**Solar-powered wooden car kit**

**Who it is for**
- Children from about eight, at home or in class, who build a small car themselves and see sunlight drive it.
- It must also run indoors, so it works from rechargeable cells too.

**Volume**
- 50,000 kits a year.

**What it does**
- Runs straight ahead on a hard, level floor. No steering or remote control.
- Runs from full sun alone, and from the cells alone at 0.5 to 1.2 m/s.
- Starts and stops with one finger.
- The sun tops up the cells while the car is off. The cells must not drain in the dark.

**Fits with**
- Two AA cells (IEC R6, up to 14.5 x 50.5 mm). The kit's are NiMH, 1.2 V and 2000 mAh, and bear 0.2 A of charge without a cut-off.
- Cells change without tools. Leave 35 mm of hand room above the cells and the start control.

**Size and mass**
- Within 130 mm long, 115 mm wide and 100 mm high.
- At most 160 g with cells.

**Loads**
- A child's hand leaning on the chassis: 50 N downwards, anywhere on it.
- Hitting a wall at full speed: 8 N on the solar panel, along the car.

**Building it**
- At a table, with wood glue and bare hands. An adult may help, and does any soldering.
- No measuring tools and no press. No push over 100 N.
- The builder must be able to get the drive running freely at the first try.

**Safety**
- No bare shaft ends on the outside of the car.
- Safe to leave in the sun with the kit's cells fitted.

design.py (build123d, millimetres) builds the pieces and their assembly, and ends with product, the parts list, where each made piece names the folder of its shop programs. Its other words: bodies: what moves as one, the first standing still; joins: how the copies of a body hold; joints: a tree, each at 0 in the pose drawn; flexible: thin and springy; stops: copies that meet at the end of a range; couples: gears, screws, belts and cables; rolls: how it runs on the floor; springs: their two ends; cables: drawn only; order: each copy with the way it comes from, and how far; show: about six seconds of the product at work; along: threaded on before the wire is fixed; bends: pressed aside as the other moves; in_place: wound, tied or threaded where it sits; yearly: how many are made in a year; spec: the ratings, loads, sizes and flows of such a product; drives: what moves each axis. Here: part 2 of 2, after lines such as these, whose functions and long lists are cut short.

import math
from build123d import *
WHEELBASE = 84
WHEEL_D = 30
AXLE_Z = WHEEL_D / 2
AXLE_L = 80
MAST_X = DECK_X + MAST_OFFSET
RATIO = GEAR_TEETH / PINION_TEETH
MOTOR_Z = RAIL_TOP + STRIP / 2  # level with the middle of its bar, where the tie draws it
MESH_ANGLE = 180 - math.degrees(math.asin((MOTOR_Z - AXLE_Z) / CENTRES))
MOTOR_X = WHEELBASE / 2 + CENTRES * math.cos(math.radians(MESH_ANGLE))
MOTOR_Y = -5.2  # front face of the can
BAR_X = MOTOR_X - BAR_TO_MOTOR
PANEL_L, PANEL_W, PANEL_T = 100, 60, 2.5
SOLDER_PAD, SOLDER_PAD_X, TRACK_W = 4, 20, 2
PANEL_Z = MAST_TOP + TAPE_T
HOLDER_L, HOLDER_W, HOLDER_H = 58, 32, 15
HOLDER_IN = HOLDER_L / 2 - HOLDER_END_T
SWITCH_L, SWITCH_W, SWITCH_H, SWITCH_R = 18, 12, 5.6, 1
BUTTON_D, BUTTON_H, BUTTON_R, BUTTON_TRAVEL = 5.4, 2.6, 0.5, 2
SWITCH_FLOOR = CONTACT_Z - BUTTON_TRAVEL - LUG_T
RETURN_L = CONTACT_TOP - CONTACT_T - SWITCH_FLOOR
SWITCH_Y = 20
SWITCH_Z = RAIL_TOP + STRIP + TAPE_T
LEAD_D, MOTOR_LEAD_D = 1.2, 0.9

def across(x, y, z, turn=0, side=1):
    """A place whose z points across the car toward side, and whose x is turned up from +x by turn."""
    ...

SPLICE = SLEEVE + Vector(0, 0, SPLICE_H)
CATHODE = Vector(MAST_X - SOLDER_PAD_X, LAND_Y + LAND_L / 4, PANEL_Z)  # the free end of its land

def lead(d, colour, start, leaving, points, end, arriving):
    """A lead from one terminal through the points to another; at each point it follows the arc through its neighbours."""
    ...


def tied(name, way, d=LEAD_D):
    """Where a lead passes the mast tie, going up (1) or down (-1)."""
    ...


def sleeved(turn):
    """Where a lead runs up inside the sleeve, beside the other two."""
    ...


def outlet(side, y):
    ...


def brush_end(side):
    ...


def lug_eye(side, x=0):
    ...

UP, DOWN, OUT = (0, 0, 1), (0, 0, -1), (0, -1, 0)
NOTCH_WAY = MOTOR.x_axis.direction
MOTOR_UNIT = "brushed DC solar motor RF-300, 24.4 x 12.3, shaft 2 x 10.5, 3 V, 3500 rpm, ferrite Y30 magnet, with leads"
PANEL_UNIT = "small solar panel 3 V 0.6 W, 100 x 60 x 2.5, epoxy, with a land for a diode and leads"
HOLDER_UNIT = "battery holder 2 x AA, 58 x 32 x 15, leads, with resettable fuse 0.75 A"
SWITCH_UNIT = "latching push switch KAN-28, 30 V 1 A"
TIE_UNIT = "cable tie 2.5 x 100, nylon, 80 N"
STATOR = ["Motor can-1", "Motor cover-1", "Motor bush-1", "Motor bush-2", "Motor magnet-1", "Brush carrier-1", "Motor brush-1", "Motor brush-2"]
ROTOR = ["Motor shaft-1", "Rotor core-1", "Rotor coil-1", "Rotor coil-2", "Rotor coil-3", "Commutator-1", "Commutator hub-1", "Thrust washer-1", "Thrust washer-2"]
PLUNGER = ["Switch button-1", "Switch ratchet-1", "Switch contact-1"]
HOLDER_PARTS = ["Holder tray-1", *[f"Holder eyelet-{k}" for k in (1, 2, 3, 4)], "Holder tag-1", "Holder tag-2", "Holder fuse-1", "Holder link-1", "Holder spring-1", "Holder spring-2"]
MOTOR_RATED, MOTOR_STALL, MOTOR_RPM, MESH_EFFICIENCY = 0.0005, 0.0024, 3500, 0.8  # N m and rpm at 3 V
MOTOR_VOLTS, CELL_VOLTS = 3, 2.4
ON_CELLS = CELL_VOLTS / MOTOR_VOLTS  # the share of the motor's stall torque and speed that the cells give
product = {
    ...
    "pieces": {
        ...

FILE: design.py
        "Motor bush": {"bought": MOTOR_UNIT, "material": "sintered bronze", "finish": "brass", "grams": 0.2},
        "Motor magnet": {"bought": MOTOR_UNIT, "material": "ferrite", "finish": "dark grey", "grams": 4},
        "Brush carrier": {"bought": MOTOR_UNIT, "material": "pa66", "finish": "black plastic", "grams": 0.3},
        "Motor brush": {"bought": MOTOR_UNIT, "material": "phosphor bronze", "finish": "bronze", "grams": 0.02, "flexible": True},
        "Motor shaft": {"bought": MOTOR_UNIT, "material": "steel", "finish": "steel", "grams": 0.6},
        "Rotor core": {"bought": MOTOR_UNIT, "material": "electrical steel", "finish": "steel", "grams": 3.9},
        "Rotor coil": {"bought": MOTOR_UNIT, "material": "copper", "finish": "copper", "grams": 0.8},
        "Commutator": {"bought": MOTOR_UNIT, "material": "copper", "finish": "copper", "grams": 0.05},
        "Commutator hub": {"bought": MOTOR_UNIT, "material": "pa66", "finish": "white plastic", "grams": 0.01},
        "Thrust washer": {"bought": MOTOR_UNIT, "material": "pa66", "finish": "white plastic", "grams": 0.01},
        "Panel board": {"bought": PANEL_UNIT, "material": "fibreglass and epoxy", "finish": "black plastic", "grams": 11},
        "Panel wafers": {"bought": PANEL_UNIT, "material": "silicon", "finish": "#1b2a55 plastic", "grams": 3.4},
        "Panel ribbons": {"bought": PANEL_UNIT, "material": "tinned copper", "finish": "tinned", "grams": 0.4},
        "Panel resin": {"bought": PANEL_UNIT, "material": "epoxy", "finish": "black plastic", "grams": 8},
        "Diode": {"bought": "Schottky blocking diode SS14, 40 V 1 A", "material": "epoxy, tinned copper ends", "finish": "black plastic", "grams": 0.07},
        "Holder tray": {"bought": HOLDER_UNIT, "material": "ABS", "finish": "black plastic", "grams": 6.5},
        "Holder eyelet": {"bought": HOLDER_UNIT, "material": "brass", "finish": "brass", "grams": 0.15},
        "Holder tag": {"bought": HOLDER_UNIT, "material": "brass", "finish": "nickel", "grams": 0.1},
        "Holder fuse": {"bought": HOLDER_UNIT, "material": "nickel and PTC polymer", "finish": "nickel", "grams": 0.03},
        "Holder link": {"bought": HOLDER_UNIT, "material": "steel", "finish": "nickel", "grams": 0.1},
        "Holder spring": {"bought": HOLDER_UNIT, "material": "spring steel", "finish": "nickel", "grams": 0.15, "flexible": True},
        "Cell": {"bought": "CELL AA NiMH rechargeable HR6, 1.2 V 2000 mAh", "material": "steel", "finish": "#f08a1c plastic", "grams": 26},
        "Switch body": {"bought": SWITCH_UNIT, "material": "pa66", "finish": "black plastic", "grams": 1.3},
        "Switch button": {"bought": SWITCH_UNIT, "material": "pom", "finish": "black plastic", "grams": 0.2},
        "Switch ratchet": {"bought": SWITCH_UNIT, "material": "pom", "finish": "white plastic", "grams": 0.05},
        "Switch contact": {"bought": SWITCH_UNIT, "material": "brass", "finish": "brass", "grams": 0.15},
        "Switch spring": {"bought": SWITCH_UNIT, "material": "spring steel", "finish": "steel", "grams": 0.03},
        "Switch lug": {"bought": SWITCH_UNIT, "material": "brass", "finish": "tinned", "grams": 0.06},
        "Tape pad": {"bought": "double-sided foam tape 20 x 20 x 1", "material": "foam", "finish": "white foam", "grams": 0.08},
        "Switch pad": {"bought": "double-sided foam tape 8 x 12 x 1", "material": "foam", "finish": "white foam", "grams": 0.02},
        "Motor pad": {"bought": "double-sided film tape 12 x 8 x 0.2", "material": "PET", "finish": "clear", "grams": 0.02},
        "Motor tie": {"bought": "cable tie 2.5 x 160, nylon, 80 N", "material": "pa66", "finish": "natural white nylon", "grams": 0.4, "flexible": True},
        "Mast tie": {"bought": TIE_UNIT, "material": "pa66", "finish": "natural white nylon", "grams": 0.2, "flexible": True},
        "Sleeve": {"bought": "heat-shrink sleeve 4 mm", "material": "polyolefin", "finish": "black rubber", "grams": 0.04},
    },
    "bodies": {
        "chassis": ["Rail-1", "Rail-2", "Deck-1"],
        "front axle": ["Axle-1", "Wheel-1", "Wheel-2"],
        "rear axle": ["Axle-2", "Wheel-3", "Wheel-4", "Gear-1"],
        "rotor": [*ROTOR, "Pinion-1"],
        "button": PLUNGER,
    },
    "joins": [
        *[[piece, rail, "glue"] for piece in ("Deck-1", "Motor bar-1") for rail in ("Rail-1", "Rail-2")],
        ["Block-1", "Deck-1", "glue"], ["Mast-1", "Block-1", "glue"],
        ["Mast-1", "Deck-1", "glue"], ["Disc-1", "Mast-1", "glue"],
        *[[f"Wheel-{k}", f"Axle-{(k + 1) // 2}", "press"] for k in (1, 2, 3, 4)],
        ["Gear-1", "Axle-2", "press"], ["Pinion-1", "Motor shaft-1", "press"],
        *[[pad, piece, "glue"] for pad, *pieces in (
            ("Tape pad-1", "Deck-1", "Holder tray-1"), ("Tape pad-2", "Deck-1", "Holder tray-1"), ("Tape pad-3", "Disc-1", "Panel board-1"),
            ("Switch pad-1", "Motor bar-1", "Switch body-1"), ("Motor pad-1", "Motor bar-1", "Motor can-1")) for piece in pieces],
        ["Motor tie-1", "Motor can-1", "tie"], ["Motor tie-1", "Motor bar-1", "tie"], ["Mast tie-1", "Mast-1", "tie"],
        ["Diode-1", "Panel ribbons-1", "solder"], ["Holder fuse-1", "Holder tag-1", "solder"],
        ["Holder eyelet-1", "Holder tag-1", "crimp"],  # the eyelet's petals are clinched behind the wall and draw its flange onto the tag
        # The springs' friction holds the cells, ten times their weight; the fingers curve over their outer sides only
        ["Cell-1", "Holder tray-1", "snap"], ["Cell-2", "Holder tray-1", "snap"],
        ["Panel resin-1", "Panel board-1", "glue"], ["Panel wafers-1", "Panel resin-1", "glue"],
    ],
    "joints": [
        {"name": "rear axle", "type": "hinge", "on": "chassis", "moves": "rear axle", "at": [WHEELBASE / 2, 0, AXLE_Z], "axis": [0, -1, 0]},
        {"name": "front axle", "type": "hinge", "on": "chassis", "moves": "front axle", "at": [-WHEELBASE / 2, 0, AXLE_Z], "axis": [0, -1, 0]},
        {"name": "motor", "type": "hinge", "on": "chassis", "moves": "rotor", "at": [MOTOR_X, MOTOR_Y, MOTOR_Z], "axis": [0, -1, 0]},
        {"name": "button", "type": "slide", "on": "chassis", "moves": "button", "at": [BAR_X, SWITCH_Y, SWITCH_Z + SWITCH_H], "axis": [0, 0, -1],
         "range": [0, BUTTON_TRAVEL]},
    ],
    "stops": [{"joint": "button", "at": 0, "between": ["Switch button-1", "Switch body-1"]}, {"joint": "button", "at": BUTTON_TRAVEL, "between": ["Switch contact-1", "Switch lug-1"]}],
    "springs": [{"copy": "Switch spring-1", "from": ["chassis", [BAR_X, SWITCH_Y, SWITCH_Z + SWITCH_FLOOR]], "to": ["button", [BAR_X, SWITCH_Y, SWITCH_Z + SWITCH_FLOOR + RETURN_L]]}],
    "bends": [["Motor brush-1", "Commutator-1"], ["Motor brush-2", "Commutator-1"]],
    "couples": [{"follows": "motor", "drive": "rear axle", "ratio": -RATIO, "between": ["Pinion-1", "Gear-1"]}],
    "drives": [{"joint": "rear axle", "by": ["Motor can-1", "Motor shaft-1"], "rated": MOTOR_RATED * RATIO * MESH_EFFICIENCY,
                "peak": MOTOR_STALL * ON_CELLS * RATIO * MESH_EFFICIENCY, "speed": MOTOR_RPM * ON_CELLS * 6 / RATIO, "brake": False}],
    "rolls": {"along": [-1, 0, 0], "wheels": [["front axle", "Wheel-1"], ["rear axle", "Wheel-3"]], "driven_by": "rear axle"},
    # One rail, 2.4 to 2.9 V, with two sources in parallel: two NiMH cells in series, through the holder's 0.75 A resettable fuse, and the panel
    # (3 V, 0.2 A in full sun), through a diode that keeps the cells from draining in the dark. The sun alone runs the car.
    # Switched off, it tops up the kit's 2000 mAh cells with 0.2 A at most, a tenth of their capacity an hour, which NiMH bears without a cut-off. The holder's label and the guide forbid primary cells.
    # Plus: holder and the diode's land to the switch's near lug, its far lug to the motor. Minus: holder, panel and motor meet in the sleeved splice.
    # The motor takes 22 mA free, 60 mA on a level floor and 0.35 A at most stalled; the 1 A switch is its only driver and its stop button. There is no brake, encoder or sensor.
    "cables": [
        lead(LEAD_D, "red", outlet(-1, -HOLDER_IN), OUT,  # holder plus to switch
             [outlet(-1, -HOLDER_L / 2), (-32.7, -32.6, 27.7), (-28, -34.5, 31), (-21.5, -34.5, 31.5), (-14.5, -31, 33), (-8.5, -25, 37),
              (-2.5, -17, 40.5), (3, -7, 40.5), (7.3, 3, 36.7)], lug_eye(-1, 0.7), (0.5, 0.3, -0.8)),
        lead(LEAD_D, "red", CATHODE, DOWN,  # panel's diode to switch
             [(-27.5, 9, 81.8), (-22, 8.8, 79.4), (-16, 8, 77.3), (-10.6, 5.5, 70.5), *tied("panel plus", -1), (-9, 5, 45), (-9, 5.8, 34), (-8, 6, 27.5), (-4, 5, 24.4), (1.5, 4.5, 25.5), (6, 5, 29.8)],
             lug_eye(-1, -0.7), (1, 0.4, 0)),
        lead(MOTOR_LEAD_D, "red", brush_end(1), NOTCH_WAY,  # motor plus to switch
             [(44.3, -18.2, 18.9), (43, -23.5, 19.7), (36, -27, 19.7), (28, -26.5, 20.2), (23.5, -23.5, 23.5), (20.5, -20.5, 28.3), (15, -16, 30.8), (8, -9, 32), (1.6, -3.5, 33), (-2.4, 0, 36.5),
              (-5, 5, 38.5), (-4.5, 12, 37), (0, 23, 33), (6, 31, 31)], lug_eye(1), (1, 0.2, 0)),
        lead(LEAD_D, "black", outlet(1, -HOLDER_IN), OUT,  # holder minus to splice
             [outlet(1, -HOLDER_L / 2), (-28.2, -32.8, 25.6), (-22, -34, 24), (-15.5, -30.5, 26.8), (-9.5, -24, 32), (-5, -18, 37.5), (-5.5, -11.5, 41), (-5.3, -5.6, 44.5), (-4.6, -2.5, 49.5),
              *tied("holder minus", 1), *sleeved(-120)], SPLICE, UP),
        lead(MOTOR_LEAD_D, "black", brush_end(-1), NOTCH_WAY,  # motor minus to splice
             [(45.1, -18.2, 21.7), (43.5, -24, 21.5), (36, -27.5, 21.3), (25, -32, 22.5), (14, -34, 23.8), (2, -33, 24.2), (-7, -29, 24.7), (-11.7, -22, 26), (-11.6, -15, 28.5), (-9.3, -8, 32.5),
              (-4.2, -3.3, 37.5), (-3.9, -0.6, 45), *tied("motor minus", 1, MOTOR_LEAD_D), *sleeved(0)], SPLICE, UP),
        lead(LEAD_D, "black", (MAST_X + SOLDER_PAD_X, 0, PANEL_Z), DOWN,  # panel minus to splice
             [(8, -1, 81), (1, -4, 74.5), (-4.2, -5.6, 71), (-8.6, -5, 66.5), *tied("panel minus down", -1), (-9.2, -5.1, 48.5), (-7.8, -7.4, 42), (-3.5, -6.8, 39),
              (-1.2, -2.5, 41.5), (-3, 0.9, 47.5), *tied("panel minus up", 1), *sleeved(120)], SPLICE, UP),
    ],
    "order": [
        # The disc, then the block with the deck on it, lies on the bench while the mast is glued in: the bench stops the mast flush and carries it until the glue has set. A loose rail, as thick as the block, props the deck's front edge meanwhile
        {"group": "mast", "steps": [{"put": ["Disc-1"]}, {"put": ["Mast-1"], "from": [0, 0, -1], "travel": 10}]},
        {"group": "deck", "steps": [{"put": ["Block-1"]}, {"put": ["Deck-1"], "from": [0, 0, 1], "travel": 10}, {"put": ["@mast"], "from": [0, 0, 1], "travel": 20}]},
        {"group": "driven axle", "steps": [{"put": ["Axle-2"]}, {"put": ["Gear-1"], "from": [0, -1, 0], "travel": 50}]},
        {"group": "drive", "steps": [
            {"put": [*STATOR, *ROTOR]},
            {"put": ["Pinion-1"], "from": [0, 1, 0], "travel": 15},
            {"put": ["Motor pad-1"], "from": [-1, 0, 0], "travel": 10},
            {"put": ["Motor bar-1"], "from": [-1, 0, 0], "travel": 20},
            {"put": ["Motor tie-1"], "in_place": "tied"}]},
        {"put": ["Rail-2"]},
        {"put": ["@driven axle"], "from": [0, -1, 0], "travel": 25},
        {"put": ["Rail-1"], "from": [0, -1, 0], "travel": 25},
        {"put": ["@deck"], "from": [0, 0, 1], "travel": 20},
        *[{"put": [f"Wheel-{k}"], "from": [0, (-1) ** k, 0], "travel": 15} for k in (3, 4)],
        {"put": ["@drive"], "path": [list(across(0, 0, 0, MESH_ANGLE).x_axis.direction * 5), [0, 0, 30]]},  # up to the gauge
        {"put": ["Axle-1"], "from": [0, -1, 0], "travel": AXLE_L},
        *[{"put": [f"Wheel-{k}"], "from": [0, (-1) ** k, 0], "travel": 15} for k in (1, 2)],
        {"put": ["Tape pad-1", "Tape pad-2", "Switch pad-1"], "from": [0, 0, 1], "travel": 20},
        {"put": HOLDER_PARTS, "from": [0, 0, 1], "travel": 25},
        {"put": ["Switch body-1", "Switch lug-1", "Switch lug-2", "Switch spring-1", *PLUNGER], "from": [0, 0, 1], "travel": 20},
        {"put": ["Tape pad-3"], "from": [0, 0, 1], "travel": 10},
        {"group": "panel", "steps": [
            {"put": ["Panel board-1", "Panel wafers-1", "Panel ribbons-1", "Panel resin-1"]},
            {"put": ["Diode-1"], "from": [0, 0, -1], "travel": 10}]},
        {"put": ["@panel"], "from": [0, 0, 1], "travel": 15},
        {"put": ["Sleeve-1"], "path": [[0, 0, 4], [60, 0, 0]]},  # shrunk onto the splice, away from the car, and carried by the leads
        {"put": ["Mast tie-1"], "in_place": "tied"},
        *[{"put": [f"Cell-{k}"], "path": [[0, 0, 4], [-5, 0, 8], [-60, 0, 0]]} for k in (2, 1)],  # from the front, under the panel
    ],
    "show": [
        {"move": {"button": BUTTON_TRAVEL}, "seconds": 0.6},
        {"move": {"rear axle": 1080}, "seconds": 4.8, "steady": True},
        {"move": {"button": 0}, "seconds": 0.6},
    ],
    "spec": {
        "size": [WHEELBASE + WHEEL_D, PANEL_L, PANEL_Z + PANEL_T],
        "grams": 146,
        "volts": MOTOR_VOLTS,
        "loads": [{"on": "Deck-1", "newtons": 50, "way": [0, 0, -1]},  # a child's hand that leans on the car
                  {"on": "Panel board-1", "newtons": 8, "way": [-1, 0, 0]}],  # the panel's own momentum when the car hits a wall
    },
}
